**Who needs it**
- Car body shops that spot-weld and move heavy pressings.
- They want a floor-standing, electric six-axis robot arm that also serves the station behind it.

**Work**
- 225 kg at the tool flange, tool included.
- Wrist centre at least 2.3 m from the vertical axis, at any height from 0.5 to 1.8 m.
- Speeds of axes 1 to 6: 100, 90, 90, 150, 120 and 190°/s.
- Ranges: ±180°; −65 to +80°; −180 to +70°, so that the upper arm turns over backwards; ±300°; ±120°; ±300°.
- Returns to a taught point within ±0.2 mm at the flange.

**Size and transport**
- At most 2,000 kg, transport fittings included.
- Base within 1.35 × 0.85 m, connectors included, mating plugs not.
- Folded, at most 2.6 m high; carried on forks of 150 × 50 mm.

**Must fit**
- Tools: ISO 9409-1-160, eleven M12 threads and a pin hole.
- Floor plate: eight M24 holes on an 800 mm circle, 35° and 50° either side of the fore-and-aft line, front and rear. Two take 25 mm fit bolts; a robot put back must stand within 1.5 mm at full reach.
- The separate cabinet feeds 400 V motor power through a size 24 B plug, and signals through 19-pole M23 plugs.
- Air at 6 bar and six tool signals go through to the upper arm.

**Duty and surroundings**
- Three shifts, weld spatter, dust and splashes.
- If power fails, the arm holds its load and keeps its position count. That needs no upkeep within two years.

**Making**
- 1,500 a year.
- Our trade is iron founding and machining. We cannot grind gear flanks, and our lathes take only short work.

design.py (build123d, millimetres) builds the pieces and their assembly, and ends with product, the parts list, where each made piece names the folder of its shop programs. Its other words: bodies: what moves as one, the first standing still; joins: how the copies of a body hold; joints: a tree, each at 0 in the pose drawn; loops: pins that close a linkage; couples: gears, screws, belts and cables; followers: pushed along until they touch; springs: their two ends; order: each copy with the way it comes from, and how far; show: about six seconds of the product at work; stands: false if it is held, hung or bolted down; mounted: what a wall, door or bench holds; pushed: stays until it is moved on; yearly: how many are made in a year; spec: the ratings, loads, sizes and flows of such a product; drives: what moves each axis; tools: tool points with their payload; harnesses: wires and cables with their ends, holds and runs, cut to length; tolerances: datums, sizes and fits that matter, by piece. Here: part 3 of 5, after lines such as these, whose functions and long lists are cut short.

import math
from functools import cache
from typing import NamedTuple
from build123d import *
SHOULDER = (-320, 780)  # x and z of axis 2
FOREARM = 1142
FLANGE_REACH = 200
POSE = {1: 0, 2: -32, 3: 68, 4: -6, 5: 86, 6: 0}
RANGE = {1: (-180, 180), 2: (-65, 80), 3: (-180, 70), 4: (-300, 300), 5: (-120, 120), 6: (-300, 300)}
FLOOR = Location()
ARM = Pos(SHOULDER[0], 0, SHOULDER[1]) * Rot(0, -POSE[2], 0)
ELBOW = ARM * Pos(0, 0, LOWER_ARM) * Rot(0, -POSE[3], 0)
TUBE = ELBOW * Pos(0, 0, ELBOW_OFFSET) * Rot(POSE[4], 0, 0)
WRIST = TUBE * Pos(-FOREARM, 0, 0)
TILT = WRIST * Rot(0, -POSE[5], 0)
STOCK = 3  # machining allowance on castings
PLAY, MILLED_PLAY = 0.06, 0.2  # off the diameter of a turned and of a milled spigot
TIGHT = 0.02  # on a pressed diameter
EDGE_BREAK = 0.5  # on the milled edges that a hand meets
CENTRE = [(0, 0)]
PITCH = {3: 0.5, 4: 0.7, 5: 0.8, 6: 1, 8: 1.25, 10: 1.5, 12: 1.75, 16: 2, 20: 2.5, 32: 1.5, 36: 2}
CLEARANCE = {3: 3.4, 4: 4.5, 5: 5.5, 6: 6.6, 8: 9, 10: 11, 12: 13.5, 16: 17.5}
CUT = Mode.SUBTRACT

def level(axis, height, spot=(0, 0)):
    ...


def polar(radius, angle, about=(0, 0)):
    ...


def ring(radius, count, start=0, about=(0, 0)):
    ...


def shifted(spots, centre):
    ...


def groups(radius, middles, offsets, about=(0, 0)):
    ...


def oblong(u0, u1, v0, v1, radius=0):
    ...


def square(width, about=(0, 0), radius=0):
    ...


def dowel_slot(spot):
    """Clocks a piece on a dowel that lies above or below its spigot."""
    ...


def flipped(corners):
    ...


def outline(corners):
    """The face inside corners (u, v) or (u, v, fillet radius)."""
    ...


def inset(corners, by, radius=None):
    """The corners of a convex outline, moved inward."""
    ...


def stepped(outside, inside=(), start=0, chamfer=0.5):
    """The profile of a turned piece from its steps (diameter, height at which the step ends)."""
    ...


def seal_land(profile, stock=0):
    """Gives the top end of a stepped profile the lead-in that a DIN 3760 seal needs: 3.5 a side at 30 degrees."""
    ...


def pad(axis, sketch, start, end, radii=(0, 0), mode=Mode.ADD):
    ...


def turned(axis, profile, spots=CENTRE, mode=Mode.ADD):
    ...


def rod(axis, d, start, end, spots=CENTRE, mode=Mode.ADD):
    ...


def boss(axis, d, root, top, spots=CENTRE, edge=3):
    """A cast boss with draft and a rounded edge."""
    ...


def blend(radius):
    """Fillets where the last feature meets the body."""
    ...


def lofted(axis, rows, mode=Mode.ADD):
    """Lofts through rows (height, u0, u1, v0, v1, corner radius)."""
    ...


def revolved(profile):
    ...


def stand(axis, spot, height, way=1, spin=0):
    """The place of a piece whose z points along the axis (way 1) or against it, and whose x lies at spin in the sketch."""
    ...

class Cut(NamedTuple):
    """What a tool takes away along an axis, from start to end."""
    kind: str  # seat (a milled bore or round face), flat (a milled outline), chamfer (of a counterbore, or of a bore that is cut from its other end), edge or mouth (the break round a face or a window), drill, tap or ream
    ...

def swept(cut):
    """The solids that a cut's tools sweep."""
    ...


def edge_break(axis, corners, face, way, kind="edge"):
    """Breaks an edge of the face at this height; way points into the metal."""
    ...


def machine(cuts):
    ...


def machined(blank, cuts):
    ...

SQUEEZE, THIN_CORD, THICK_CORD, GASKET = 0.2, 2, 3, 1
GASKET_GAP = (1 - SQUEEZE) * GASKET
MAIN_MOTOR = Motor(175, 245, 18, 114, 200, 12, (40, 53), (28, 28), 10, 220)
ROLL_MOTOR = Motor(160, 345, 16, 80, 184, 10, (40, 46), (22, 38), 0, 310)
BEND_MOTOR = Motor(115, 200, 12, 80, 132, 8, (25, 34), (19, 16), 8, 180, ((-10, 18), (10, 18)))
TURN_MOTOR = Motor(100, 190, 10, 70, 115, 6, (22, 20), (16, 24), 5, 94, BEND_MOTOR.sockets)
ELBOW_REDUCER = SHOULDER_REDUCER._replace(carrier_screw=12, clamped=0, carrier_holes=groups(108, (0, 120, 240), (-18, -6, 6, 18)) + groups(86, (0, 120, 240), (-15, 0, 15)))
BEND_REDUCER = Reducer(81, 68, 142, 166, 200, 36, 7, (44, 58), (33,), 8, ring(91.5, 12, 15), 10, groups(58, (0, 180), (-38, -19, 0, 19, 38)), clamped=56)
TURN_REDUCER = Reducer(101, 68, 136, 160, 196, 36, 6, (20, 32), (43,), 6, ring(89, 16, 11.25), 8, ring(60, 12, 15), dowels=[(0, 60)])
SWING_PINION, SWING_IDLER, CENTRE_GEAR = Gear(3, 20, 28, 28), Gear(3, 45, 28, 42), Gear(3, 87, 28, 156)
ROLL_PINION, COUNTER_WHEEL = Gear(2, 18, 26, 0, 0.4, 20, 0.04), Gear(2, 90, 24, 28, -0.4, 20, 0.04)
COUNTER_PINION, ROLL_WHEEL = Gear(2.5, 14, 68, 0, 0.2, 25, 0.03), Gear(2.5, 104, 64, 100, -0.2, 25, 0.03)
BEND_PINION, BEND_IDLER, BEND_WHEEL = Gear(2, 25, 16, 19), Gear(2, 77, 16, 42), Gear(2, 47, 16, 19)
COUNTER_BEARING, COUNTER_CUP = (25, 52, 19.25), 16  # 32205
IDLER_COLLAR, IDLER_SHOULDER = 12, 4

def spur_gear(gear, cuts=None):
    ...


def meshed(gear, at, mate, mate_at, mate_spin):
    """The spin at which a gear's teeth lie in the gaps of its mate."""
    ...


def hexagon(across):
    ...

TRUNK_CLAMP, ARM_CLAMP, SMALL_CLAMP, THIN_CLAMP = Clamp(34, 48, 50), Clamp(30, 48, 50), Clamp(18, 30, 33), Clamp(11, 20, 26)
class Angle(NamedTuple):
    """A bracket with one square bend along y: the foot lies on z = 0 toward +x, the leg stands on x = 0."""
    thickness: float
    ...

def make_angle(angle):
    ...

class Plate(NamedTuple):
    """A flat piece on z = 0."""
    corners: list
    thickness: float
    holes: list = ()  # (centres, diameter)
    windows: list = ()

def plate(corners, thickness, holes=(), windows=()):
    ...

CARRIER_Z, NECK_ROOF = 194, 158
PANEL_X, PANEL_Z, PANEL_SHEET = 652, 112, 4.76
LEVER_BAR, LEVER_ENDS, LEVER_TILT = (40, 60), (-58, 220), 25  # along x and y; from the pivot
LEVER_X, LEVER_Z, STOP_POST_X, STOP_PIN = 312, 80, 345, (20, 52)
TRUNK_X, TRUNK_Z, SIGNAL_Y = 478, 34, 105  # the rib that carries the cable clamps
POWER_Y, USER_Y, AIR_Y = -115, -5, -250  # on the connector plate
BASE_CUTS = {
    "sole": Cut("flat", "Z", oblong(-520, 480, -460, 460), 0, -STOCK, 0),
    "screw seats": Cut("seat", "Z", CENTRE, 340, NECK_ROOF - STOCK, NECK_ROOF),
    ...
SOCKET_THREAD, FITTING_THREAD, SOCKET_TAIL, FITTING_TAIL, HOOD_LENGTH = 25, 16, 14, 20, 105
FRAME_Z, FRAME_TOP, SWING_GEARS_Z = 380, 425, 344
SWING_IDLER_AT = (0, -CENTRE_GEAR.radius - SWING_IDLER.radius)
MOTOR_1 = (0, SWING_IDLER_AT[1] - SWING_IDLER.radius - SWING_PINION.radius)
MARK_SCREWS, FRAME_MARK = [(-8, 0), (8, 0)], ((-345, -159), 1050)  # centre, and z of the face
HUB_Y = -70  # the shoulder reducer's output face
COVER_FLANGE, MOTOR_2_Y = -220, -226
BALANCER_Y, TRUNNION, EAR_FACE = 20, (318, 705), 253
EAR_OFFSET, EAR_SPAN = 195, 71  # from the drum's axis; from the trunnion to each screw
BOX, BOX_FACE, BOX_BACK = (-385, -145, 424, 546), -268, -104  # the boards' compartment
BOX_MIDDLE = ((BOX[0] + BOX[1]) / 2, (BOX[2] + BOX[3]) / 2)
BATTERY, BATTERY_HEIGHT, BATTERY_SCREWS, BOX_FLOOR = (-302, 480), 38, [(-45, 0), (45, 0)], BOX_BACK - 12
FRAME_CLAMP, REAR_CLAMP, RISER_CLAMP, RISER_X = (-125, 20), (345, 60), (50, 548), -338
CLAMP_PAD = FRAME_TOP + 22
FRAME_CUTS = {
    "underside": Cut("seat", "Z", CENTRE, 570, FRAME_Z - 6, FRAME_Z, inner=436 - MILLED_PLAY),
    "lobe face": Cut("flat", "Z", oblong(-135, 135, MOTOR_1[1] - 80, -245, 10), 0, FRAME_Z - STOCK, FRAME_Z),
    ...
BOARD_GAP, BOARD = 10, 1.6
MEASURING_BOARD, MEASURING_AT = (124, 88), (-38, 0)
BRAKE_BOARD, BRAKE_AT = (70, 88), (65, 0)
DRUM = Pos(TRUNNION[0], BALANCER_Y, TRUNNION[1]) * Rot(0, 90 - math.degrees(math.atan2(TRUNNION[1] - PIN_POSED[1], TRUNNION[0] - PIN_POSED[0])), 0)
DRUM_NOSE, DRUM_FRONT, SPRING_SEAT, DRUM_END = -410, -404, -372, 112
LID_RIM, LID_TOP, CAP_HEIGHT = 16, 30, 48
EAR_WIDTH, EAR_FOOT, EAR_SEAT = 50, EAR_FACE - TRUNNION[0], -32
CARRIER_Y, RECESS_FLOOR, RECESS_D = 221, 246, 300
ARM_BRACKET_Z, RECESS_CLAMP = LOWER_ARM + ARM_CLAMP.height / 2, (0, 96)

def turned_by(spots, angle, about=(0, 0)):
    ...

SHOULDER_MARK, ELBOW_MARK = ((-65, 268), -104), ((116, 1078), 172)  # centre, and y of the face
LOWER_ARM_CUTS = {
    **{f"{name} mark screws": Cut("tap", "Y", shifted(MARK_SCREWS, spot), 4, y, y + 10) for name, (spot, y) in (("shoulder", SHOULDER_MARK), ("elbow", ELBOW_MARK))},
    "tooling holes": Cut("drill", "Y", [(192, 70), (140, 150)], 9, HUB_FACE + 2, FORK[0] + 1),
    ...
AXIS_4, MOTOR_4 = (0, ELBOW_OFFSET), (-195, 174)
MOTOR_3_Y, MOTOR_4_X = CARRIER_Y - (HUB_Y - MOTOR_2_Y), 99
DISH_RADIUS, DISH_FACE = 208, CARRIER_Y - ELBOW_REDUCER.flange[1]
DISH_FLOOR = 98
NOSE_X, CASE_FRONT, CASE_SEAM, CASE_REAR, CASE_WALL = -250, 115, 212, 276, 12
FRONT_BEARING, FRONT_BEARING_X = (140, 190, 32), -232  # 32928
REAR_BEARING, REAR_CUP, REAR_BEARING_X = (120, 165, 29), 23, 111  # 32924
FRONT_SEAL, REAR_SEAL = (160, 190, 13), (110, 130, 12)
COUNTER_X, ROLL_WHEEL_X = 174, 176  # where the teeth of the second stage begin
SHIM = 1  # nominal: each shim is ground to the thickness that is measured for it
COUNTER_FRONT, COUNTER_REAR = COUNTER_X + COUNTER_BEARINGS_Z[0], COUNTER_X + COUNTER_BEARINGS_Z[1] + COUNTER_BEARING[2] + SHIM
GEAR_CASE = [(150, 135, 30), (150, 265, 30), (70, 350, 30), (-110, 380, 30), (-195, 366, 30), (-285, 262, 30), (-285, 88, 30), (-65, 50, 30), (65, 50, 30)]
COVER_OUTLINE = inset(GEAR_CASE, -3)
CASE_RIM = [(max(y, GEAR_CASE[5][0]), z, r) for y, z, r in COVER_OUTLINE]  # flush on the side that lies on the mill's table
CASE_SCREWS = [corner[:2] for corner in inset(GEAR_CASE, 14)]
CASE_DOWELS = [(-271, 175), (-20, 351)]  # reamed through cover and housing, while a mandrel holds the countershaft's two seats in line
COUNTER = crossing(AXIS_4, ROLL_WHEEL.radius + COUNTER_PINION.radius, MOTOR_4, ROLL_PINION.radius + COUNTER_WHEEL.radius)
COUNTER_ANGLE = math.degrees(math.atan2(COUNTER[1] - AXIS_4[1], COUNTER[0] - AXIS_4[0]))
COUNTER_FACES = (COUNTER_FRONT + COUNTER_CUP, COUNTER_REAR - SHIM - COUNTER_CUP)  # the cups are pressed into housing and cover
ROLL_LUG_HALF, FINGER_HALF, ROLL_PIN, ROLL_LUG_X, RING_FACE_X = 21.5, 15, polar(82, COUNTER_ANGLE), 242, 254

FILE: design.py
ROLL_LUG = [(*polar(r, COUNTER_ANGLE + side * ROLL_LUG_HALF, AXIS_4), 3) for r, side in ((103, -1), (146, -1), (146, 1), (103, 1))]
ROLL_MARK = ((-236, 0), 84)  # centre, and z of the face
STOP_LUG, STOP_LUG_Y = polar(215, 90 - sum(RANGE[3]) / 2), 208  # meets the lower arm's buffers just past both ends of the range
TOP_CLAMP, TOP_PAD = (-212, 30), 322
USER_SCREWS, USER_FACE, USER_BACK = [(-232, 45), (-200, 45)], -108, -50
DISH_BOSSES, DISH_PLUGS, DISH_BOSS_Y = [(x, -124) for x in (-102, -50, 73, 123)], [(13, -122), (-120, 30)], 70  # the second plug fills and vents
CASE_BOSS, CASE_BOSS_Z = (194, -152), 55
TOP_BOSSES, TOP_BOSS_Y = [(90, 336), (-106, 336)], -92
CABLE_PLATE_SCREWS = [(TOP_BOSSES[1][0], z) for z in (288, 310)]
CABLE_PLATE = Plate([(-92, 276, 4), (-92, 322, 4), (-250, 322, 4), (-250, 276, 12)], 4.76, [(CABLE_PLATE_SCREWS, 9), ([(-180, 300)], 10)], [oblong(-234, -218, 308, 314, 3)])
ELBOW_CUTS = {
    "tooling holes": Cut("drill", "Y", groups(186, (270,), (-55, -20, 25, 80)), 6.6, DISH_FACE - 4, 90),
    "stop lug": Cut("seat", "Y", [STOP_LUG], 60, STOP_LUG_Y + STOCK, STOP_LUG_Y),
    "reducer face": Cut("seat", "Y", CENTRE, 336, DISH_FACE + STOCK, DISH_FACE),
    "reducer register": Cut("seat", "Y", CENTRE, ELBOW_REDUCER.body, DISH_FACE, DISH_FACE - 24, lead=1),
    "reducer screws": Cut("tap", "Y", ELBOW_REDUCER.case_holes, 12, DISH_FACE, DISH_FACE - 24),
    "motor 3 face": Cut("flat", "Y", square(170, radius=10), 0, MOTOR_3_Y - STOCK, MOTOR_3_Y),
    "motor 3 register": Cut("seat", "Y", CENTRE, MAIN_MOTOR.spigot, MOTOR_3_Y, DISH_FLOOR + 1, lead=1),
    "motor 3 screws": Cut("tap", "Y", MAIN_MOTOR.holes(), 12, MOTOR_3_Y, MOTOR_3_Y + 21),
    "equipment holes": Cut("tap", "Y", DISH_BOSSES, 10, DISH_BOSS_Y, DISH_BOSS_Y + 14, lead=EDGE_BREAK),
    "plug seats": Cut("seat", "Y", DISH_PLUGS, 26, DISH_BOSS_Y - STOCK, DISH_BOSS_Y, lead=EDGE_BREAK),
    "oil plugs": Cut("tap", "Y", DISH_PLUGS, 12, DISH_BOSS_Y, 102),
    "rim holes": Cut("tap", "Y", ring(192, 12, 7.5), 8, DISH_FACE - 4, DISH_FACE - 18, lead=EDGE_BREAK),
    "bracket hole": Cut("tap", "Z", [CASE_BOSS], 8, CASE_BOSS_Z, CASE_BOSS_Z + 11, lead=EDGE_BREAK),
    "mark screws": Cut("tap", "Z", turned_by(MARK_SCREWS, 90, ROLL_MARK[0]), 4, ROLL_MARK[1], ROLL_MARK[1] + 9),
    "top holes": Cut("tap", "Y", TOP_BOSSES, 12, TOP_BOSS_Y, TOP_BOSS_Y + 20, lead=EDGE_BREAK),
    "cable plate screws": Cut("tap", "Y", CABLE_PLATE_SCREWS, 8, TOP_BOSS_Y, TOP_BOSS_Y + 14),
    "user plate screws": Cut("tap", "Y", USER_SCREWS, 8, USER_FACE, USER_FACE + 18),
    "seam": Cut("flat", "X", oblong(-340, 230, -30, 480), 0, CASE_SEAM + STOCK, CASE_SEAM),
    "seam edge": edge_break("X", CASE_RIM, CASE_SEAM, -1),
    "rear bearing seat": Cut("seat", "X", [AXIS_4], REAR_BEARING[1] - TIGHT, 143, REAR_BEARING_X, lead=1),
    "counter face": Cut("seat", "X", [COUNTER], 84, COUNTER_FACES[0] + STOCK, COUNTER_FACES[0]),
    "counter seat": Cut("seat", "X", [COUNTER], COUNTER_BEARING[1] - TIGHT, COUNTER_FACES[0], COUNTER_FRONT, lead=0.5),
    "counter relief": Cut("seat", "X", [COUNTER], 44, COUNTER_FRONT, COUNTER_FRONT - 2),
    "cover screws": Cut("tap", "X", CASE_SCREWS, 8, CASE_SEAM, CASE_SEAM - 20),
    "dowels": Cut("ream", "X", CASE_DOWELS, 8, CASE_SEAM, CASE_SEAM - 12),
    "nose": Cut("seat", "X", [AXIS_4], 250, NOSE_X - STOCK, NOSE_X),
    "front bearing seat": Cut("seat", "X", [AXIS_4], FRONT_BEARING[1] - TIGHT, NOSE_X, FRONT_BEARING_X + FRONT_BEARING[2], lead=1),
    "motor 4 face": Cut("flat", "X", oblong(-300, -121, 70, 280, 10), 0, MOTOR_4_X - STOCK, MOTOR_4_X),
    "motor 4 register": Cut("seat", "X", [MOTOR_4], ROLL_MOTOR.spigot, MOTOR_4_X, 142, lead=1),
    "motor 4 screws": Cut("tap", "X", ROLL_MOTOR.holes(MOTOR_4), 10, MOTOR_4_X, MOTOR_4_X + 17),
    "clamp screws": Cut("tap", "Z", ARM_CLAMP.holes(TOP_CLAMP, 90), 6, TOP_PAD, TOP_PAD - 15),
}
GUIDE_SCREWS = ring(86, 4, 45)
COVER_CLAMP, COVER_PAD = (236, -135), 40
CASE_PLUGS = [(-225, 150), (-60, 322)]
GEAR_COVER_CUTS = {
    "seam": Cut("flat", "X", oblong(-340, 230, -30, 480), 0, CASE_SEAM - STOCK, CASE_SEAM),
    "seam edge": edge_break("X", COVER_OUTLINE, CASE_SEAM, 1),
    "ring face": Cut("seat", "X", [AXIS_4], 160, RING_FACE_X - STOCK, RING_FACE_X),
    "counter face": Cut("seat", "X", [COUNTER], 62, ROLL_LUG_X, COUNTER_FACES[1]),
    "counter seat": Cut("seat", "X", [COUNTER], COUNTER_BEARING[1] - 2 * TIGHT, COUNTER_FACES[1], COUNTER_REAR, lead=0.5),  # still tight when the alloy is warm
    "counter relief": Cut("seat", "X", [COUNTER], 44, COUNTER_REAR, COUNTER_REAR + 2),
    "dowels": Cut("ream", "X", CASE_DOWELS, 8, CASE_SEAM, CASE_SEAM + 22),
    "reamer holes": Cut("drill", "X", CASE_DOWELS, CLEARANCE[8], CASE_REAR - 3, CASE_SEAM + 20),
    "guide face": Cut("seat", "X", [AXIS_4], 230, CASE_REAR + STOCK, CASE_REAR),
    "seal seat": Cut("seat", "X", [AXIS_4], REAR_SEAL[1], CASE_REAR, CASE_REAR - 14, lead=1),
    "screw seats": Cut("seat", "X", CASE_SCREWS, 16, CASE_REAR, CASE_SEAM + 34),
    "screw holes": Cut("drill", "X", CASE_SCREWS, CLEARANCE[8], CASE_SEAM, CASE_REAR),
    "guide screws": Cut("tap", "X", shifted(GUIDE_SCREWS, AXIS_4), 6, CASE_REAR, CASE_REAR - 13),
    "plug seats": Cut("seat", "X", CASE_PLUGS, 30, CASE_REAR + STOCK, CASE_REAR),
    "oil plugs": Cut("tap", "X", CASE_PLUGS, 12, CASE_REAR, CASE_REAR - 20),
    "clamp screws": Cut("tap", "Z", SMALL_CLAMP.holes(COVER_CLAMP, 0), 6, COVER_PAD, COVER_PAD + 12),
}
CABLE_GUIDE = [(30, 0), (100, 0), (100, 22, 7), (30, 22, 14)]
CABLE_GUIDE_CUTS = {"screw seats": Cut("seat", "Z", GUIDE_SCREWS, 13, 22, 12), "screw holes": Cut("drill", "Z", GUIDE_SCREWS, CLEARANCE[6], 12, -1)}

@cache
def cast_elbow_housing():
    with BuildPart() as part:
        turned("X", [(0, NOSE_X - STOCK), (112, NOSE_X - STOCK, 5), (112, -185, 20), (105, -160, 40), (105, 85, 25), (112, CASE_FRONT + 5), (0, CASE_FRONT + 5)], [AXIS_4])
        pad("X", GEAR_CASE, CASE_FRONT, CASE_SEAM + STOCK, (14, 0))
        blend(14)
        pad("X", CASE_RIM, CASE_SEAM - 16, CASE_SEAM + STOCK, (2, 0))
        pad("Z", square(26, CASE_BOSS, 4), 80, CASE_BOSS_Z, (0, 2))
        pad("Z", oblong(-247, -224, -19, 19, 4), 96, ROLL_MARK[1], (0, 2))
        turned("Y", [(0, 76), (128, 76, 40), (182, 106, 24), (197, 90, 5), (DISH_RADIUS, 90, 5), (DISH_RADIUS, DISH_FACE - 4, 10), (168, DISH_FACE - 4),
                     (166, DISH_FACE + STOCK), (0, DISH_FACE + STOCK)])
        pad("X", [(20, 110), (144, 110), (144, 235, 50), (60, 288, 60), (20, 288)], -205, CASE_FRONT + 8, (18, 0))
        pad("Y", square(166, radius=14), 80, MOTOR_3_Y - STOCK)
        pad("X", oblong(MOTOR_4[0] - 78, -122, MOTOR_4[1] - 78, MOTOR_4[1] + 78, 14), CASE_FRONT + 10, MOTOR_4_X - STOCK)
        pad("Y", [(-150, -20), (-232, -22, 20), (-256, -80, 30), (-205, -140, 40), (-110, -150)], 112, 152, (8, 8))
        pad("X", [(110, -75), (110, 130), (-10, 130), (20, 70, 60)], -186, -164, (6, 6))  # rib
        boss("Y", 44, 140, STOP_LUG_Y + STOCK, [STOP_LUG], 5)
        boss("Y", 28, 112, DISH_BOSS_Y, DISH_BOSSES)
        boss("Y", 38, 100, DISH_BOSS_Y - STOCK, DISH_PLUGS)
        for (front, z), (rear, _) in (DISH_BOSSES[:2], DISH_BOSSES[2:]):
            pad("Y", oblong(front, rear, z - 11, z + 11), 108, DISH_BOSS_Y + 3)
        for x, z in TOP_BOSSES:
            pad("Y", oblong(x - 16, x + 16, 240, z + 16, 6), TOP_BOSS_Y, -40, (3, 3))
        pad("Y", [(122, 360), (128, 410, 12), (176, 410, 12), (186, 360)], -166, -144, (4, 4))  # lifting lug
        blend(6)
        pad("Z", oblong(TOP_CLAMP[0] - 36, TOP_CLAMP[0] + 36, TOP_CLAMP[1] - 20, TOP_CLAMP[1] + 20, 8), 260, TOP_PAD, (0, 3))
        pad("Y", oblong(-248, -184, 24, 150, 12), USER_FACE, USER_BACK, (5, 5))
        # Cored rooms
        with BuildPart(mode=CUT):
            pad("X", inset(GEAR_CASE, CASE_WALL), CASE_FRONT + 18, CASE_SEAM + 10, (6, 0))
            for spot in CASE_SCREWS + CASE_DOWELS:  # slimmer beside the counter wheel
                rod("X", 23 if math.dist(spot, COUNTER) < COUNTER_WHEEL.outside / 2 + 16 else 25, CASE_FRONT, CASE_SEAM + 12, [spot], CUT)
        boss("X", 196, CASE_FRONT + 10, 143, [AXIS_4])
        boss("X", 78, CASE_FRONT + 10, COUNTER_FACES[0] + STOCK, [COUNTER])
        pad("X", square(160, MOTOR_4, 14), CASE_FRONT + 10, 139)
        turned("X", [(0, -270), (92, -270), (92, -203), (86, -203), (86, -185), (92, -170), (92, 80, 10), (75, 96), (75, 114), (79.5, 114), (79.5, 150), (0, 150)], [AXIS_4], CUT)
        turned("Y", [(0, 60), (54, 60), (54, DISH_FLOOR), (144, DISH_FLOOR, 2), (144, DISH_FACE - 26), (139, DISH_FACE - 20), (139, 180), (0, 180)], mode=CUT)
        rod("X", 74, 90, 150, [MOTOR_4], CUT)
        pad("X", oblong(40, 122, 128, 215, 14), -182, -92, (8, 8), CUT)
        rod("Y", 18, -170, -140, [(152, 390)], CUT)
    return part.part


def make_elbow_housing():
    return machined(cast_elbow_housing(), ELBOW_CUTS)


@cache
def cast_gear_cover():
    with BuildPart() as part:
        pad("X", GEAR_CASE, CASE_SEAM - STOCK, CASE_REAR - 3, (0, 20))
        pad("X", COVER_OUTLINE, CASE_SEAM - STOCK, CASE_SEAM + 12, (0, 2))
        boss("X", 208, CASE_REAR - 8, CASE_REAR + STOCK, [AXIS_4], 5)
        boss("X", 24, CASE_REAR - 8, CASE_REAR + STOCK, CASE_PLUGS, 5)
        pad("Z", oblong(COVER_CLAMP[0] - 16, COVER_CLAMP[0] + 16, COVER_CLAMP[1] - 30, COVER_CLAMP[1] + 30, 6), 70, COVER_PAD, (0, 2))
        with BuildPart(mode=CUT):
            pad("X", inset(GEAR_CASE, CASE_WALL), CASE_SEAM - 10, CASE_REAR - 15, (0, 10))
            rod("X", 25, CASE_SEAM - 12, CASE_REAR, [corner[:2] for corner in inset(GEAR_CASE, 15)] + CASE_DOWELS, CUT)
        for (y, z), corner in zip(CASE_SCREWS, GEAR_CASE):  # a notch for each screw's head, with rounded edges
            outward = math.degrees(math.atan2(corner[1] - z, corner[0] - y))
            pad("X", Pos(y, z) * Rot(0, 0, outward) * outline(oblong(-9, 30, -9, 9, 9)), CASE_SEAM + 34 + STOCK, CASE_REAR, (2, 0), CUT)
            blend(1.5)
        boss("X", 84, CASE_REAR - 10, COUNTER_FACES[1] - STOCK, [COUNTER])
        pad("X", ROLL_LUG, CASE_REAR - 10, ROLL_LUG_X)
        boss("X", 196, CASE_REAR - 10, RING_FACE_X + 2, [AXIS_4])
        boss("X", 138, CASE_REAR - 10, RING_FACE_X - STOCK, [AXIS_4], 1)
        rod("X", 116, 240, 290, [AXIS_4], CUT)
    return part.part


def make_gear_cover():
    return machined(cast_gear_cover(), GEAR_COVER_CUTS)


def make_cable_plate():
    return plate(*CABLE_PLATE)


def make_cable_guide():
    return machined(revolved(CABLE_GUIDE), CABLE_GUIDE_CUTS)


# The user plate's foot lies on the elbow housing; its leg stands out to the left and carries the sockets.
USER_X, USER_SOCKET, USER_FITTING, USER_SPARE = -338, (40, 148), (92, 165), (138, 140)
USER_PLATE = Angle(6.35, (0, 178), [(22, 0, 3), (44, 24, 10), (154, 24, 8), (154, 66, 8), (36, 66, 12), (22, 178, 4)], [(0, 196, 6), (178, 196, 6)], [((x - USER_X, z), 9) for x, z in USER_SCREWS],
                   [(USER_SOCKET, SOCKET_THREAD + 0.4), (USER_SPARE, SOCKET_THREAD + 0.4), (USER_FITTING, FITTING_THREAD + 0.4)])


def make_user_plate():
    return make_angle(USER_PLATE)


# ---------------------------------------------------------------- Arm tube: along x, from the plane of axis 3
WRIST_FACE, TUBE_END, TUBE_BORE = 470, 236, 64  # the first from the wrist centre
TUBE_FACE, WRIST_FLANGE = WRIST_FACE - FOREARM, 113
WRIST_SCREWS, WRIST_DOWEL = groups(102, (45, 135, 225, 315), (-14, 0, 14)), (0, 98)
TUBE_ROWS = [(-640, -80, 80, -80, 80, 66), (-560, -80, 80, -80, 80, 66), (-420, -84, 84, -86, 86, 76), (-330, -88, 88, -90, 90, 84), (-272, -92, 92, -92, 92, 88)]
END_SCREWS, WHEEL_KEY = ring(41, 6, 30), (28, 16, 56)
SHRINK = 0.09  # the roll wheel goes on hot: its grip holds 4.6 kN m, and the key only places it
# The wheel's spacer stops on this shoulder, and the shim between spacer and rear cone alone sets the preload. It is proved with a loose sleeve in the wheel's place
TUBE_SHOULDER = REAR_BEARING_X + REAR_BEARING[2] + SHIM
TUBE_PAD_X, TUBE_PAD_Y, POST_SCREWS = -545, 88, (-22, 22)
ARM_TUBE_CUTS = {
    "wrist face": Cut("seat", "X", CENTRE, 270, TUBE_FACE - STOCK, TUBE_FACE),
    "wrist register": Cut("seat", "X", CENTRE, 160, TUBE_FACE, TUBE_FACE + 7, lead=1),
    "wrist screws": Cut("drill", "X", WRIST_SCREWS, CLEARANCE[10], TUBE_FACE, TUBE_FACE + 23),
    "dowel slot": Cut("flat", "X", dowel_slot(WRIST_DOWEL), 0, TUBE_FACE, TUBE_FACE + 13),
    "wheel seat": Cut("seat", "X", CENTRE, 150, TUBE_END + STOCK, TUBE_SHOULDER, inner=ROLL_WHEEL.bore + SHRINK),
    "end face": Cut("seat", "X", CENTRE, 130, TUBE_END + STOCK, TUBE_END),
    "rear bearing seat": Cut("seat", "X", CENTRE, 170, TUBE_SHOULDER, 96, inner=REAR_BEARING[0] + TIGHT / 2),
    "front bearing seat": Cut("seat", "X", CENTRE, 190, -185, FRONT_BEARING_X, inner=FRONT_BEARING[0] + TIGHT),
    "sleeve seat": Cut("seat", "X", CENTRE, 230, FRONT_BEARING_X, NOSE_X - 4, inner=FRONT_BEARING[0] + TIGHT),
    "end screws": Cut("tap", "X", END_SCREWS, 8, TUBE_END, TUBE_END - 20),
    "keyway": Cut("flat", "Y", oblong(ROLL_WHEEL_X, ROLL_WHEEL_X + WHEEL_KEY[2], -14, 14, 14), 0, 51, 40),
    "pad screw": Cut("tap", "Y", [(TUBE_PAD_X, 0)], 8, TUBE_PAD_Y, TUBE_PAD_Y - 15),
    "post screws": Cut("tap", "Y", [(TUBE_PAD_X + u, 22) for u in POST_SCREWS], 8, -TUBE_PAD_Y, 15 - TUBE_PAD_Y),
    "equipment holes": Cut("tap", "Y", [(TUBE_PAD_X + u, -14) for u in POST_SCREWS], 8, -TUBE_PAD_Y, 11 - TUBE_PAD_Y),
    "drain": Cut("drill", "Z", [(TUBE_FACE + 30, 0)], 8, -90, -64),  # for what enters by the windows
    "zero dot": Cut("drill", "Z", [(NOSE_X - 10, 0)], 3, -108, -106.5),
}
SPACER_LENGTH = ROLL_WHEEL_X - TUBE_SHOULDER
WHEEL_SPACER = stepped([(132, 6), (110, SPACER_LENGTH)], [(ROLL_WHEEL.bore + 0.2, SPACER_LENGTH)])
SEAL_SLEEVE = (FRONT_BEARING[0] - 2 * TIGHT, FRONT_SEAL[0], FRONT_BEARING_X - NOSE_X + 4)  # hardened and ground for the front seal
WHEEL_BACK = ROLL_WHEEL_X + ROLL_WHEEL.width
ROLL_WHEEL_CUTS = {"lightening holes": Cut("seat", "Z", ring(95, 6, COUNTER_ANGLE + 30), 36, ROLL_WHEEL.width, -0.5),
                   "puller threads": Cut("tap", "Z", ring(82, 3, COUNTER_ANGLE + 60), 12, ROLL_WHEEL.width, ROLL_WHEEL.width - 20),
                   "stop pin": Cut("ream", "Z", [ROLL_PIN], STOP_PIN[0], ROLL_WHEEL.width, ROLL_WHEEL.width + 12 - STOP_PIN[1])}
# An end ring, screwed to the tube, clamps wheel and spacer against the shoulder in place of a ring nut: the tube is too long for the lathe
END_GAP = 0.2  # the end shim keeps the ring this far off the tube's end
END_SHIM, END_SPIGOT, END_FLANGE, END_LENGTH = (ROLL_WHEEL.bore, 125, SHIM), WHEEL_BACK + SHIM - TUBE_END - END_GAP, 10, 34
PRELOAD_SHIM = (REAR_BEARING[0], 150, SHIM)
END_RING_CUTS = {"screw seats": Cut("seat", "Z", END_SCREWS, 14, END_LENGTH, 24), "screw holes": Cut("drill", "Z", END_SCREWS, CLEARANCE[8], 24, -END_SPIGOT - 1)}
STOP_RING = Plate([(*polar(r, side * FINGER_HALF), 3) for r, side in ((73.5, -1), (132, -1), (132, 1), (73.5, 1))] + [(*polar(76.85, 22.5 + 45 * k), 16 if k in (0, 7) else 70) for k in range(8)],
                  12.7, [(CENTRE, 126.4)])


def seal_sleeve_profile(stock=0):
    bore, outside, length = SEAL_SLEEVE
    return seal_land(stepped([(outside + 2 * stock, length)], [(bore - 2 * stock, length)]), stock)


def end_ring_profile(stock=0):
    """An O-ring lies in the step at its nose, and keeps the oil out of the cable bore."""
    step = (ROLL_WHEEL.bore - 2.5 * THIN_CORD, (1 - SQUEEZE) * THIN_CORD - END_SPIGOT - END_GAP)
    return seal_land(stepped([step, (ROLL_WHEEL.bore - PLAY, 0), (126, END_FLANGE), (REAR_SEAL[0] + 2 * stock, END_LENGTH)], [(TUBE_BORE - 2, END_LENGTH)], -END_SPIGOT, 0.3), stock)


@cache
def cast_arm_tube():
    with BuildPart() as part:
        lofted("X", TUBE_ROWS)
        turned("X", [(0, TUBE_FACE - STOCK), (WRIST_FLANGE, TUBE_FACE - STOCK), (WRIST_FLANGE, TUBE_FACE + 22, 3), (88, TUBE_FACE + 22, 3), (86, TUBE_FACE + 40, 20), (70, TUBE_FACE + 75), (0, TUBE_FACE + 75)])
        turned("X", [(0, -320), (80, -320), (100, -280, 20), (108, -274, 4), (108, NOSE_X - 1), (73, NOSE_X - 1), (73, -196), (58, -170, 30),
                     (57, 92), (63, 104), (63, TUBE_SHOULDER + STOCK), (53, TUBE_SHOULDER + STOCK), (53, TUBE_END + STOCK), (0, TUBE_END + STOCK)])
        pad("Y", square(72, (TUBE_PAD_X, 0), 12), -TUBE_PAD_Y, TUBE_PAD_Y, (3, 3))
        blend(4)
        turned("X", [(0, -700), (68, -700), (68, -560, 100), (74, -330, 60), (44, -200, 60), (42, 90, 40), (TUBE_BORE / 2, 135, 40), (TUBE_BORE / 2, 250), (0, 250)], mode=CUT)
        pad("Y", oblong(-470, -350, -27, 27, 26), -120, 120, mode=CUT)
    return part.part


def make_arm_tube():
    return machined(cast_arm_tube(), ARM_TUBE_CUTS)


def make_wheel_spacer():
    return revolved(WHEEL_SPACER)


def make_seal_sleeve():
    return revolved(seal_sleeve_profile())


def make_roll_wheel():
    return spur_gear(ROLL_WHEEL, ROLL_WHEEL_CUTS)


def make_stop_ring():
    return plate(*STOP_RING)


def make_end_ring():
    return machined(revolved(end_ring_profile()), END_RING_CUTS)


# The dress rod guides a tool's hoses along the wrist. Its post stands on z = 0, with the rod along x.
DRESS_ROD, POST, ROD_HEIGHT = (18, 670), (64, 32, 140), 118
ROD_CHAMFER = 1.5
ROD_POST_CUTS = {
    "rod bore": Cut("drill", "X", [(0, ROD_HEIGHT)], 18.5, POST[0] / 2, -POST[0] / 2 - 1),
    "window": Cut("flat", "Y", oblong(-50, 50, 14, ROD_HEIGHT - 18, 10), 0, -POST[1] / 2, 6),
    "screw holes": Cut("drill", "Z", [(u, -2) for u in POST_SCREWS], CLEARANCE[8], 0, 15),
    "driver holes": Cut("drill", "Z", [(u, -2) for u in POST_SCREWS], 14, POST[2], ROD_HEIGHT - 19),
    "set screws": Cut("tap", "Z", [(u, 0) for u in (-7.5, 7.5)], 8, POST[2], ROD_HEIGHT + 4),
}


def make_dress_rod():
    return revolved(stepped([DRESS_ROD], chamfer=ROD_CHAMFER))


def post_block():
    return plate(oblong(-POST[0] / 2, POST[0] / 2, -POST[1] / 2, POST[1] / 2), POST[2])


def make_rod_post():
    return machined(post_block(), ROD_POST_CUTS)


# ---------------------------------------------------------------- Wrist: axis 5 is y, and +x runs back to the tube
LEFT_SEAM, RIGHT_SEAM, THROAT, TILT_SIDE = -124, 140, 104, 68
TILT_FACES, HUB_GAP = (-72, 74), 4  # the tilt housing's milled sides, and their gap to the cast hubs
THROAT_FACE, THROAT_ANGLE = 106, RANGE[5][1] - 90  # at either end of its range the tilt housing lies along a face of the throat
THROAT_BUFFERS = {side * THROAT_ANGLE: Cut("tap", "X", [(0, side * 143)], 6, THROAT_FACE, THROAT_FACE + 8) for side in (-1, 1)}  # by their angle about y
BEND_MARK, WRIST_BOSS = ((124, 0), -123), (350, 0)  # the mark's centre, and x of its face
BEND_GEARS_Y, MOTOR_5_Y = 146, 112
BEND_IDLER_AT = (BEND_WHEEL.radius + BEND_IDLER.radius, 0)
MOTOR_5 = (BEND_IDLER_AT[0] + BEND_IDLER.radius + BEND_PINION.radius, 0)
BEND_SEAT, BEND_IDLER_Y = TILT_SIDE + BEND_REDUCER.flange[0], BEND_GEARS_Y + IDLER_SHOULDER - IDLER_COLLAR
TILT_BEARING, TILT_BEARING_Y = (80, 120, 16), -83  # crossed rollers, 43 kN static: 2.6 kN and a tilting moment of 530 N m load it with 13 kN
TILT_FLOAT = 1  # between its outer ring and the shoulder: the reducer alone places the tilt housing along axis 5
TILT_HUB, TILT_SHOULDER = TILT_BEARING[1] + 22, TILT_BEARING[1] - 12  # the hub round it, and the bore of the shoulder behind its outer ring
WRIST_ROWS = [(110, -112, 130, -124, 124, 40), (230, -112, 130, -124, 124, 48), (320, -112, 124, -119, 119, 74), (400, -111, 113, -112, 112, 100), (455, -110, 110, -110, 110, 108)]
LEFT_CHEEK = [(-200, 0, 66), (-98, -112, 130), (300, -116, 160), (462, -40, 40), (462, 40, 40), (300, 116, 160), (-98, 112, 130)]
RIGHT_CHEEK = [(-120, -120, 119), (225, -120, 90), (302, -48, 50), (302, 48, 50), (225, 120, 90), (-120, 120, 119)]
LEFT_COVER_SCREWS = [(-150, 0), (88, -88), (88, 88), (372, -46), (372, 46)]
RIGHT_COVER_SCREWS, RIGHT_COVER_NOTCHES = (
    groups(120 - by, (180,), (-75, -25, 25, 75)) + [(x, side * z) for x, z in ((80, 120 - by), (185, 120 - by), polar(50 - by, 30, (252, 26))) for side in (-1, 1)] for by in (9.5, 5))
WRIST_CLAMP, TROUGH = (125, 0), -116  # what carries the cables
# A cast bulkhead shuts the motors' room off from the tube, and the cables pass it in a split gland
BULKHEAD, GLAND_FACE, GLAND = WRIST_FACE - 10, WRIST_FACE + 4, (32, 12, 17)  # thread, its length, and the bundle's diameter
RIM_HOLE, RIM_ANGLES = Cut("drill", "Y", [(WRIST_FACE - 9, 0)], 5, WRIST_FLANGE, WRIST_FLANGE - 3), (45, 135, 225, 315)
WRIST_CUTS = {
    "tube face": Cut("seat", "X", CENTRE, 270, WRIST_FACE + 6, WRIST_FACE, inner=160 - MILLED_PLAY),
    "gland face": Cut("seat", "X", CENTRE, 48, WRIST_FACE + 6, GLAND_FACE),
    "gland bore": Cut("seat", "X", CENTRE, GLAND[0] - PITCH[GLAND[0]], GLAND_FACE, BULKHEAD - 1),
    "gland thread": Cut("tap", "X", CENTRE, GLAND[0], GLAND_FACE, BULKHEAD - 3),
    "tube screws": Cut("tap", "X", WRIST_SCREWS, 10, WRIST_FACE, WRIST_FACE - 21),
    "dowel": Cut("ream", "X", [WRIST_DOWEL], 8, WRIST_FACE, WRIST_FACE - 12),
    "mark screws": Cut("tap", "X", turned_by(MARK_SCREWS, 90, BEND_MARK[0]), 4, BEND_MARK[1], BEND_MARK[1] + 9),
    "equipment hole": Cut("tap", "Y", [WRIST_BOSS], 8, 126, 112),
    "right seam": Cut("flat", "Y", oblong(-180, 360, -180, 180), 0, RIGHT_SEAM + STOCK, RIGHT_SEAM),
    "right seam edge": edge_break("Y", RIGHT_CHEEK, RIGHT_SEAM, -1),
    "reducer room": Cut("seat", "Y", CENTRE, BEND_REDUCER.outside + 2, RIGHT_SEAM, BEND_SEAT),
    "reducer register": Cut("seat", "Y", CENTRE, BEND_REDUCER.body, BEND_SEAT, TILT_SIDE + 5, lead=1),
    "reducer screws": Cut("tap", "Y", BEND_REDUCER.case_holes, 8, BEND_SEAT, BEND_SEAT - 19),
    "idler seat": Cut("seat", "Y", [BEND_IDLER_AT], 30, RIGHT_SEAM, BEND_IDLER_Y),
    "idler register": Cut("seat", "Y", [BEND_IDLER_AT], 16, BEND_IDLER_Y, BEND_IDLER_Y - 8),
    "idler screw": Cut("tap", "Y", [BEND_IDLER_AT], 8, BEND_IDLER_Y - 8, BEND_IDLER_Y - 23),
    "motor register": Cut("seat", "Y", [MOTOR_5], BEND_MOTOR.spigot, RIGHT_SEAM, MOTOR_5_Y - 4),
    "right cover screws": Cut("tap", "Y", RIGHT_COVER_SCREWS, 6, RIGHT_SEAM, RIGHT_SEAM - 14),
    "left seam": Cut("flat", "Y", oblong(-240, 520, -180, 180), 0, LEFT_SEAM - STOCK, LEFT_SEAM),
    "left seam edge": edge_break("Y", LEFT_CHEEK, LEFT_SEAM, 1),
    "bearing seat": Cut("seat", "Y", CENTRE, TILT_BEARING[1] - TIGHT, TROUGH, TILT_BEARING_Y + TILT_FLOAT, lead=1),
    "motor face": Cut("flat", "Y", square(112, MOTOR_5, 10), 0, MOTOR_5_Y - STOCK, MOTOR_5_Y),
    "motor lead-in": Cut("chamfer", "Y", [MOTOR_5], BEND_MOTOR.spigot, MOTOR_5_Y, MOTOR_5_Y + 5, lead=1),
    "motor screws": Cut("tap", "Y", BEND_MOTOR.holes(MOTOR_5), 8, MOTOR_5_Y, MOTOR_5_Y + 16),
    "left cover screws": Cut("tap", "Y", LEFT_COVER_SCREWS, 8, LEFT_SEAM, LEFT_SEAM + 13),
    "clamp screws": Cut("tap", "Y", THIN_CLAMP.holes(WRIST_CLAMP, 0), 6, TROUGH, -THROAT + 2),
}


@cache
def cast_wrist_housing():
    with BuildPart() as part:
        lofted("X", WRIST_ROWS)
        turned("X", [(0, 405), (100, 405), (WRIST_FLANGE, 440, 12), (WRIST_FLANGE, WRIST_FACE + STOCK), (83, WRIST_FACE + STOCK), (83, WRIST_FACE + 6), (0, WRIST_FACE + 6)])
        pad("Y", LEFT_CHEEK, -50, LEFT_SEAM - STOCK, (30, 0))
        pad("Y", RIGHT_CHEEK, 60, RIGHT_SEAM + STOCK, (30, 0))
        # The throat in which the tilt housing swings, between the hubs of reducer and bearing
        root, mouth = turned_by([(THROAT_FACE, 116), (THROAT_FACE, 300)], -THROAT_ANGLE)
        half = [(*root, 30), mouth, (-260, mouth[1])]
        pad("Y", flipped(half) + half, -THROAT, THROAT, (8, 8), CUT)
        turned("Y", [(0, THROAT + 2), (101, THROAT + 2), (100, TILT_FACES[1] + HUB_GAP, 4), (0, TILT_FACES[1] + HUB_GAP)])
        boss("Y", TILT_HUB, -THROAT - 2, TILT_FACES[0] - HUB_GAP)
        blend(8)
        pad("X", oblong(108, 136, -19, 19, 4), -112, BEND_MARK[1], (0, 2))
        boss("Y", 34, 110, 126, [WRIST_BOSS])
        # Cored rooms
        turned("X", [(0, 270), (100, 270, 20), (100, 385, 40), (68, 445, 20), (68, BULKHEAD, 6), (13, BULKHEAD), (13, 490), (0, 490)], mode=CUT)
        pad("Y", square(130, MOTOR_5, 14), -140, MOTOR_5_Y + 2, mode=CUT)
        pad("Y", square(110, MOTOR_5, 12), MOTOR_5_Y + 4, MOTOR_5_Y - STOCK)
        pad("Y", [(215, -106, 8), (300, -100, 14), (300, 100, 14), (215, 106, 8), (185, 50), (185, -50)], -78, 90, (6, 6), CUT)
        pad("Y", oblong(270, 350, -32, 32, 20), -140, -60, mode=CUT)
        pad("Y", [(200, -88, 8), (295, -84, 40), (352, -56, 20), (352, 56, 20), (295, 84, 40), (200, 88, 8)], -THROAT, -40, (8, 0), CUT)
        pad("Y", oblong(-68, 180, -66, 66, 40), -140, TROUGH, mode=CUT)
        turned("Y", [(0, -140), (TILT_SHOULDER / 2, -140), (TILT_SHOULDER / 2, 0), (80, 0), (80, BEND_SEAT + STOCK), (98, BEND_SEAT + STOCK), (98, 150), (0, 150)], mode=CUT)
        rod("Y", 74, 100, 150, [MOTOR_5], CUT)
    return part.part


def make_wrist_housing():
    with BuildPart() as part:
        add(cast_wrist_housing())
        machine(WRIST_CUTS)
        add([Rot(0, angle, 0) * hole for angle, cut in THROAT_BUFFERS.items() for hole in swept(cut)], mode=CUT)
        add([Rot(angle, 0, 0) * hole for hole in swept(RIM_HOLE) for angle in RIM_ANGLES], mode=CUT)
    return part.part


def make_cable_gland():
    thread, length, bore = GLAND
    with BuildPart() as part:
        turned("Z", stepped([(thread, 0), (40, 2), (34, 28)], start=-length))
        for z in (2, 14):
            pad("Z", hexagon(36), z, z + 8)
        rod("Z", bore, -length, 28, mode=CUT)
    return part.part


LEFT_CROWN = [(2, 0, 0), (12, 2, 6), (26, 6, 50), (42, 15, 96), (55, 30, 112), (62, 48, 122)]  # height, inset, and how far the tail is drawn in
RIGHT_CROWN = [(-STOCK, 0, 0), (12, 1, 0), (26, 4, 0), (36, 12, 0), (41, 26, 0)]
LEFT_COVER_CUTS = {
    "seam": Cut("flat", "Y", oblong(-240, 520, -180, 180), 0, LEFT_SEAM + STOCK, LEFT_SEAM),
    "seam edge": edge_break("Y", LEFT_CHEEK, LEFT_SEAM, -1),
    "screw holes": Cut("drill", "Y", LEFT_COVER_SCREWS, CLEARANCE[8], LEFT_SEAM, LEFT_SEAM - 60),
    "screw seats": Cut("seat", "Y", LEFT_COVER_SCREWS, 18, LEFT_SEAM - 20 - STOCK, LEFT_SEAM - 20),
}
WRIST_PLUGS = [(150, 84), (120, -88)]
RIGHT_COVER_CUTS = {
    "seam": Cut("flat", "Y", oblong(-180, 360, -180, 180), 0, RIGHT_SEAM - STOCK, RIGHT_SEAM),
    "screw holes": Cut("drill", "Y", RIGHT_COVER_SCREWS, 7, RIGHT_SEAM, RIGHT_SEAM + 40),
    "screw seats": Cut("seat", "Y", RIGHT_COVER_SCREWS, 12, RIGHT_SEAM + 22, RIGHT_SEAM + 20),
    "plug seats": Cut("seat", "Y", WRIST_PLUGS, 40, RIGHT_SEAM + 45, RIGHT_SEAM + 42),
    "oil plugs": Cut("tap", "Y", WRIST_PLUGS, 12, RIGHT_SEAM + 42, RIGHT_SEAM + 22),
}
LEFT_GASKET = Plate(inset(LEFT_CHEEK, 0.5), GASKET, [(LEFT_COVER_SCREWS, CLEARANCE[8])], [inset(LEFT_CHEEK, 42)])
RIGHT_GASKET = Plate(inset(RIGHT_CHEEK, 0.5), GASKET, [(RIGHT_COVER_SCREWS, 7)], [inset(RIGHT_CHEEK, 19)])


def crown(cheek, rows, seam, way):
    """A domed cover over the outline of a cheek."""
    loft([level("Y", seam + way * height) * outline(inset([(x - tail * max(x - 150, 0) / 312, z, r) for x, z, r in cheek], by)) for height, by, tail in rows])


@cache
def cast_left_wrist_cover():
    with BuildPart() as part:
        crown(LEFT_CHEEK, LEFT_CROWN, LEFT_SEAM, -1)
        pad("Y", LEFT_CHEEK, LEFT_SEAM + STOCK, LEFT_SEAM - LEFT_CROWN[0][0])
        with BuildPart(mode=CUT):
            crown(LEFT_CHEEK, [(-6, 7, 4), (10, 9, 20), (24, 13, 64), (39, 21, 104), (50, 33, 118), (56, 48, 128)], LEFT_SEAM, -1)
            rod("Y", 28, LEFT_SEAM - 20, LEFT_SEAM - 70, LEFT_COVER_SCREWS, CUT)  # they wall the screws' seats off from the room inside
        rod("Y", 28, LEFT_SEAM + STOCK, LEFT_SEAM - 26, LEFT_COVER_SCREWS)
        rod("Y", 20, LEFT_SEAM - 20 - STOCK, LEFT_SEAM - 70, LEFT_COVER_SCREWS, CUT)
        blend(1)
        pad("Y", oblong(-70, 280, -54, 54, 53), LEFT_SEAM - 58, LEFT_SEAM - 65, (0, 2.5))
        pad("Y", oblong(-65, 275, -49, 49, 48), LEFT_SEAM - 52, LEFT_SEAM - 59, (0, 2), CUT)
    return part.part


def make_left_wrist_cover():
    return machined(cast_left_wrist_cover(), LEFT_COVER_CUTS)


@cache
def cast_right_wrist_cover():
    with BuildPart() as part:
        crown(RIGHT_CHEEK, RIGHT_CROWN, RIGHT_SEAM, 1)
        turned("Y", [(0, RIGHT_SEAM + 39), (72, RIGHT_SEAM + 39), (66, RIGHT_SEAM + 45, 6), (0, RIGHT_SEAM + 45)])
        pad("Y", inset(RIGHT_CHEEK, 23), RIGHT_SEAM - 10, RIGHT_SEAM + 31, (0, 6), CUT)
        boss("Y", 26, RIGHT_SEAM + 34, RIGHT_SEAM + 26, WRIST_PLUGS, 1)
        boss("Y", 24, RIGHT_SEAM + 35, RIGHT_SEAM + 45, WRIST_PLUGS, 5)
        rod("Y", 26, RIGHT_SEAM + 22, RIGHT_SEAM + 50, RIGHT_COVER_NOTCHES, CUT)
    return part.part


def make_right_wrist_cover():
    return machined(cast_right_wrist_cover(), RIGHT_COVER_CUTS)


def make_left_gasket():
    return plate(*LEFT_GASKET)


def make_right_gasket():
    return plate(*RIGHT_GASKET)


# ---------------------------------------------------------------- Tilt housing and tool flange: axis 6 runs along -x
FLANGE_THICKNESS = 18
TURN_FACE = FLANGE_THICKNESS - FLANGE_REACH  # the axis 6 reducer's output face
BELL_FACE, BELL_BACK, TILT_BACK, MOTOR_6_X = TURN_FACE + TURN_REDUCER.flange[1], -105, 78, -94
TILT_BODY = oblong(-TILT_SIDE, TILT_SIDE - 2, -66, 66, 22)
TILT_CAP_SCREWS = [(u, v) for u in (-30, 30) for v in (-59.5, 59.5)]
TRUNNION_D, TRUNNION_Y = 60, -54  # the sleeve's seat in the tilt housing, and its inner end
TRUNNION_SPIGOT, TRUNNION_HEAD = TRUNNION_Y - TILT_FACES[0], TRUNNION_Y - TILT_BEARING_Y + TILT_BEARING[2]
TRUNNION_LENGTH = TRUNNION_HEAD + 4
TRUNNION_SLEEVE = stepped([(TRUNNION_D + TIGHT / 2, TRUNNION_SPIGOT), (TILT_BEARING[0] + TIGHT / 2, TRUNNION_HEAD), (TILT_BEARING[0] + 8, TRUNNION_LENGTH)],
                          [(46, TRUNNION_LENGTH)], chamfer=1)
TRUNNION_SCREWS = ring(35, 8)  # they clamp the sleeve's shoulder to the tilt housing, and its head keeps the bearing in
TRUNNION_CUTS = {"screw holes": Cut("drill", "Z", TRUNNION_SCREWS, CLEARANCE[5], TRUNNION_LENGTH, TRUNNION_SPIGOT - 1)}
TILT_CUTS = {
    "tooling holes": Cut("drill", "X", ring(90, 4), 6, BELL_FACE - STOCK, BELL_BACK + 1),
    "bell face": Cut("seat", "X", CENTRE, 230, BELL_FACE - STOCK, BELL_FACE),
    "reducer register": Cut("seat", "X", CENTRE, TURN_REDUCER.body, BELL_FACE, TURN_FACE + TURN_REDUCER.length + 1, lead=1),
    "motor register": Cut("seat", "X", CENTRE, TURN_MOTOR.spigot, TURN_FACE + TURN_REDUCER.length + 1, MOTOR_6_X + 4),
    "reducer screws": Cut("tap", "X", TURN_REDUCER.case_holes, 6, BELL_FACE, BELL_FACE + 16),
    "back": Cut("flat", "X", square(220), 0, TILT_BACK + STOCK, TILT_BACK),
    "motor face": Cut("flat", "X", square(92, radius=10), 0, MOTOR_6_X + STOCK, MOTOR_6_X),
    "motor lead-in": Cut("chamfer", "X", CENTRE, TURN_MOTOR.spigot, MOTOR_6_X, MOTOR_6_X - 5, lead=1),
    "motor screws": Cut("tap", "X", TURN_MOTOR.holes(), 6, MOTOR_6_X, MOTOR_6_X - 12),
    "cap screws": Cut("tap", "X", TILT_CAP_SCREWS, 5, TILT_BACK, TILT_BACK - 12),
    "carrier face": Cut("seat", "Y", CENTRE, 180, TILT_FACES[1] + STOCK, TILT_FACES[1]),
    "carrier register": Cut("seat", "Y", CENTRE, BEND_REDUCER.carrier, TILT_FACES[1], TILT_SIDE, lead=1),
    "zero dots": Cut("drill", "Y", [(BEND_MARK[1] - 4, 0), (BELL_FACE + 5, 0)], 3, 100, 98.5),  # of axes 5 and 6
    "carrier screws": Cut("tap", "Y", BEND_REDUCER.carrier_holes, 10, TILT_SIDE, TILT_SIDE - 19),
    "trunnion face": Cut("seat", "Y", CENTRE, 116, TILT_FACES[0] - STOCK, TILT_FACES[0]),
    "trunnion bore": Cut("seat", "Y", CENTRE, TRUNNION_D - 3 * TIGHT, TILT_FACES[0], TRUNNION_Y + 2, lead=1),
    "trunnion screws": Cut("tap", "Y", TRUNNION_SCREWS, 5, TILT_FACES[0], TILT_FACES[0] + 11),
}
TILT_CAP_CUTS = {
    "seam": Cut("flat", "X", square(220), 0, TILT_BACK - STOCK, TILT_BACK),
    "screw holes": Cut("drill", "X", TILT_CAP_SCREWS, CLEARANCE[5], TILT_BACK, TILT_BACK + 26),
    "screw seats": Cut("seat", "X", TILT_CAP_SCREWS, 10, TILT_BACK + 26, TILT_BACK + 11),
}
# ISO 9409-1-160-11-M12: eleven threads and a pin hole of 12 H7 on a circle of 160, and a recess of 100 H7. The tool's face is z = 0.
TOOL_FLANGE = stepped([(200, FLANGE_THICKNESS), (145, FLANGE_THICKNESS + 4)], [(100, 10), (30, FLANGE_THICKNESS), (TURN_REDUCER.carrier, FLANGE_THICKNESS + 4)], chamfer=1)
TOOL_FLANGE_CUTS = {
    "tool threads": Cut("tap", "Z", ring(80, 12)[1:], 12, 0, FLANGE_THICKNESS + 8),
    "pin hole": Cut("ream", "Z", ring(80, 12)[:1], 12, 0, FLANGE_THICKNESS + 5),
    "screw seats": Cut("seat", "Z", TURN_REDUCER.carrier_holes, 14, 0, 9),
    "screw holes": Cut("drill", "Z", TURN_REDUCER.carrier_holes, CLEARANCE[8], 9, FLANGE_THICKNESS + 1),  # twelve at 29 kN hold 3100 N m by friction
    "dowel slot": Cut("flat", "Z", dowel_slot(*TURN_REDUCER.dowels), 0, FLANGE_THICKNESS, FLANGE_THICKNESS - 13),
    "zero dot": Cut("drill", "X", [(0, FLANGE_THICKNESS - 5)], 3, 100, 98.5),
}


@cache
def cast_tilt_housing():
    with BuildPart() as part:
        pad("X", TILT_BODY, BELL_BACK - 5, TILT_BACK + STOCK)
        turned("X", [(0, BELL_FACE - STOCK), (100, BELL_FACE - STOCK), (100, BELL_BACK, 12), (0, BELL_BACK)])
        boss("Y", 154, 40, TILT_FACES[1] + STOCK, edge=1)
        boss("Y", 90, -50, TILT_FACES[0] - STOCK)
        pad("X", square(108, radius=12), MOTOR_6_X - 2, 100, mode=CUT)
        pad("X", square(91, radius=10), MOTOR_6_X - 4, MOTOR_6_X + STOCK)
        turned("X", [(0, -160), (77, -160), (77, -116), (32, -116), (32, -80), (0, -80)], mode=CUT)
        rod("Y", 54, -80, -40, mode=CUT)
    return part.part


def make_tilt_housing():
    return machined(cast_tilt_housing(), TILT_CUTS)


@cache
def cast_tilt_cap():
    with BuildPart() as part:
        pad("X", TILT_BODY, TILT_BACK - STOCK, TILT_BACK + 26, (0, 10))
        pad("X", square(105, radius=14), TILT_BACK - 10, TILT_BACK + 20, (0, 4), CUT)
    return part.part


def make_tilt_cap():
    return machined(cast_tilt_cap(), TILT_CAP_CUTS)


def make_trunnion_sleeve():
    return machined(revolved(TRUNNION_SLEEVE), TRUNNION_CUTS)


def make_tool_flange():
    return machined(revolved(TOOL_FLANGE), TOOL_FLANGE_CUTS)


# ---------------------------------------------------------------- Screws
def screwed(frame, cut, head, length, standard="ISO4762"):
    """Screws in the holes of a cut, their heads bearing at head."""
    return standard, int(cut.d), length, [frame * stand(cut.axis, spot, head, -cut.way) for spot in cut.spots]

def driven(frame, d, spots, head, length, standard="ISO4762", way=-1):
    """Screws along the z of a place."""
    return screwed(frame, Cut("tap", "Z", spots, d, 0, way), head, length, standard)


def together(*sets):
    return *sets[0][:3], [place for screws in sets for place in screws[3]]


SWING_IDLER_SPIN = meshed(SWING_IDLER, SWING_IDLER_AT, CENTRE_GEAR, (0, 0), 0)
MOTOR_1_SPIN = meshed(SWING_PINION, MOTOR_1, SWING_IDLER, SWING_IDLER_AT, SWING_IDLER_SPIN)
COUNTER_SPIN = meshed(COUNTER_PINION, COUNTER, ROLL_WHEEL, AXIS_4, POSE[4])
MOTOR_4_SPIN = meshed(ROLL_PINION, MOTOR_4, COUNTER_WHEEL, COUNTER, COUNTER_SPIN)
BEND_IDLER_SPIN = meshed(BEND_IDLER, BEND_IDLER_AT, BEND_WHEEL, (0, 0), 0)
MOTOR_5_SPIN = meshed(BEND_PINION, MOTOR_5, BEND_IDLER, BEND_IDLER_AT, BEND_IDLER_SPIN)

ORIGIN = (0, 0)
PANEL = stand("X", (0, PANEL_Z), PANEL_X)
BOARD_COVER = stand("Y", BOX_MIDDLE, BOX_FACE - GASKET_GAP, -1)
BATTERY_AT = stand("Y", BATTERY, BOX_FLOOR, -1)
MEASURING = BOARD_COVER * stand("Z", MEASURING_AT, -BOARD_GAP, -1)
BRAKING = BOARD_COVER * stand("Z", BRAKE_AT, -BOARD_GAP, -1)
REDUCER_1 = Pos(0, 0, CARRIER_Z)
REDUCER_2 = stand("Y", SHOULDER, HUB_Y, -1)
REDUCER_3 = ELBOW * stand("Y", ORIGIN, CARRIER_Y, -1)
REDUCER_5 = WRIST * stand("Y", ORIGIN, TILT_SIDE)
REDUCER_6 = TILT * stand("X", ORIGIN, TURN_FACE)
ROTOR_1 = stand("Z", MOTOR_1, FRAME_TOP, -1, MOTOR_1_SPIN)
ROTOR_4 = ELBOW * stand("X", MOTOR_4, MOTOR_4_X, 1, MOTOR_4_SPIN)
ROTOR_5 = WRIST * stand("Y", MOTOR_5, MOTOR_5_Y, 1, MOTOR_5_SPIN)
STATORS = {1: stand("Z", MOTOR_1, FRAME_TOP, -1, 180), 2: stand("Y", SHOULDER, MOTOR_2_Y, 1, 270), 3: ELBOW * stand("Y", ORIGIN, MOTOR_3_Y, 1, 180),
           4: ELBOW * stand("X", MOTOR_4, MOTOR_4_X, 1, 90), 5: WRIST * stand("Y", MOTOR_5, MOTOR_5_Y), 6: TILT * stand("X", ORIGIN, MOTOR_6_X, -1, 180)}
MOTORS = {1: MAIN_MOTOR, 2: MAIN_MOTOR, 3: MAIN_MOTOR, 4: ROLL_MOTOR, 5: BEND_MOTOR, 6: TURN_MOTOR}
IDLER_1 = stand("Z", SWING_IDLER_AT, FRAME_Z, -1, SWING_IDLER_SPIN)
IDLER_5 = WRIST * stand("Y", BEND_IDLER_AT, BEND_IDLER_Y, 1, BEND_IDLER_SPIN)
INPUT_5 = WRIST * stand("Y", ORIGIN, BEND_GEARS_Y)
LAYSHAFT = ELBOW * stand("X", COUNTER, COUNTER_X, 1, COUNTER_SPIN)
EARS = [stand("Y", TRUNNION, BALANCER_Y + side * (EAR_OFFSET - EAR_WIDTH / 2), side) for side in (-1, 1)]
CAP = DRUM * Pos(0, 0, DRUM_END + LID_TOP)
RECESS_BRACKET = ARM * stand("Y", (0, ARM_BRACKET_Z), RECESS_FLOOR, 1, 90)
MARKS = [ARM * stand("Y", *SHOULDER_MARK, -1, 180), ARM * stand("Y", *ELBOW_MARK, -1), stand("Z", *FRAME_MARK),
         ELBOW * stand("Z", *ROLL_MARK, -1, 270), WRIST * stand("X", *BEND_MARK, -1, 270)]
LEVER = Pos(LEVER_X, 0, LEVER_Z) * Rot(-LEVER_TILT, 0, 0)
EARTHS = [(FLOOR, BASE_CUTS["earth screws"]), (FLOOR, FRAME_CUTS["earth screws"]), (FLOOR, FRAME_CUTS["box earth screw"]), (ARM, LOWER_ARM_CUTS["earth screw"])]
USER = ELBOW * stand("Y", (USER_X, 0), USER_FACE, -1)
POST_AT = TUBE * stand("Y", (TUBE_PAD_X, 24), -TUBE_PAD_Y, -1)
LEFT_COVER, RIGHT_COVER = (WRIST * Pos(0, side * GASKET_GAP, 0) for side in (-1, 1))
TOOL = TILT * stand("X", ORIGIN, -FLANGE_REACH)
CLAMPS = {  # where each cable clamp stands
    "frame": (TRUNK_CLAMP, Pos(*FRAME_CLAMP, CLAMP_PAD)),
    "riser": (ARM_CLAMP, stand("X", RISER_CLAMP, RISER_X, 1, 90)),
    "recess": (ARM_CLAMP, RECESS_BRACKET * stand("X", RECESS_CLAMP, 0, -1, 90)),
    "top": (ARM_CLAMP, ELBOW * stand("Z", TOP_CLAMP, TOP_PAD, 1, 90)),
    "base": (ARM_CLAMP, Pos(TRUNK_X, POWER_Y, TRUNK_Z)),
    "gear case": (SMALL_CLAMP, ELBOW * stand("Z", COVER_CLAMP, COVER_PAD, -1)),
    "base signal": (THIN_CLAMP, Pos(TRUNK_X, SIGNAL_Y, TRUNK_Z)),
    "frame signal": (THIN_CLAMP, Pos(*REAR_CLAMP, CLAMP_PAD)),
    "wrist": (THIN_CLAMP, WRIST * stand("Y", WRIST_CLAMP, TROUGH, -1)),
}


def lifted(place, height):
    return place * Pos(0, 0, height)


def motor_screws(axis, length):
    motor = MOTORS[axis]
    return driven(STATORS[axis], motor.screw, motor.holes(), -motor.flange, length, way=1)


def clamp_screws(length, *names):
    return together(*(driven(place, 6, clamp.holes(ORIGIN, 0), clamp.height, length) for clamp, place in (CLAMPS[name] for name in names)))


def mouths(*holes):
    """The places of what is screwed into these holes (frame, cut) up to its collar."""
    return [place for frame, cut in holes for place in screwed(frame, cut, cut.start, 0)[3]]


def shaft_end(motor):
    return motor.collar[1] + motor.shaft[1]
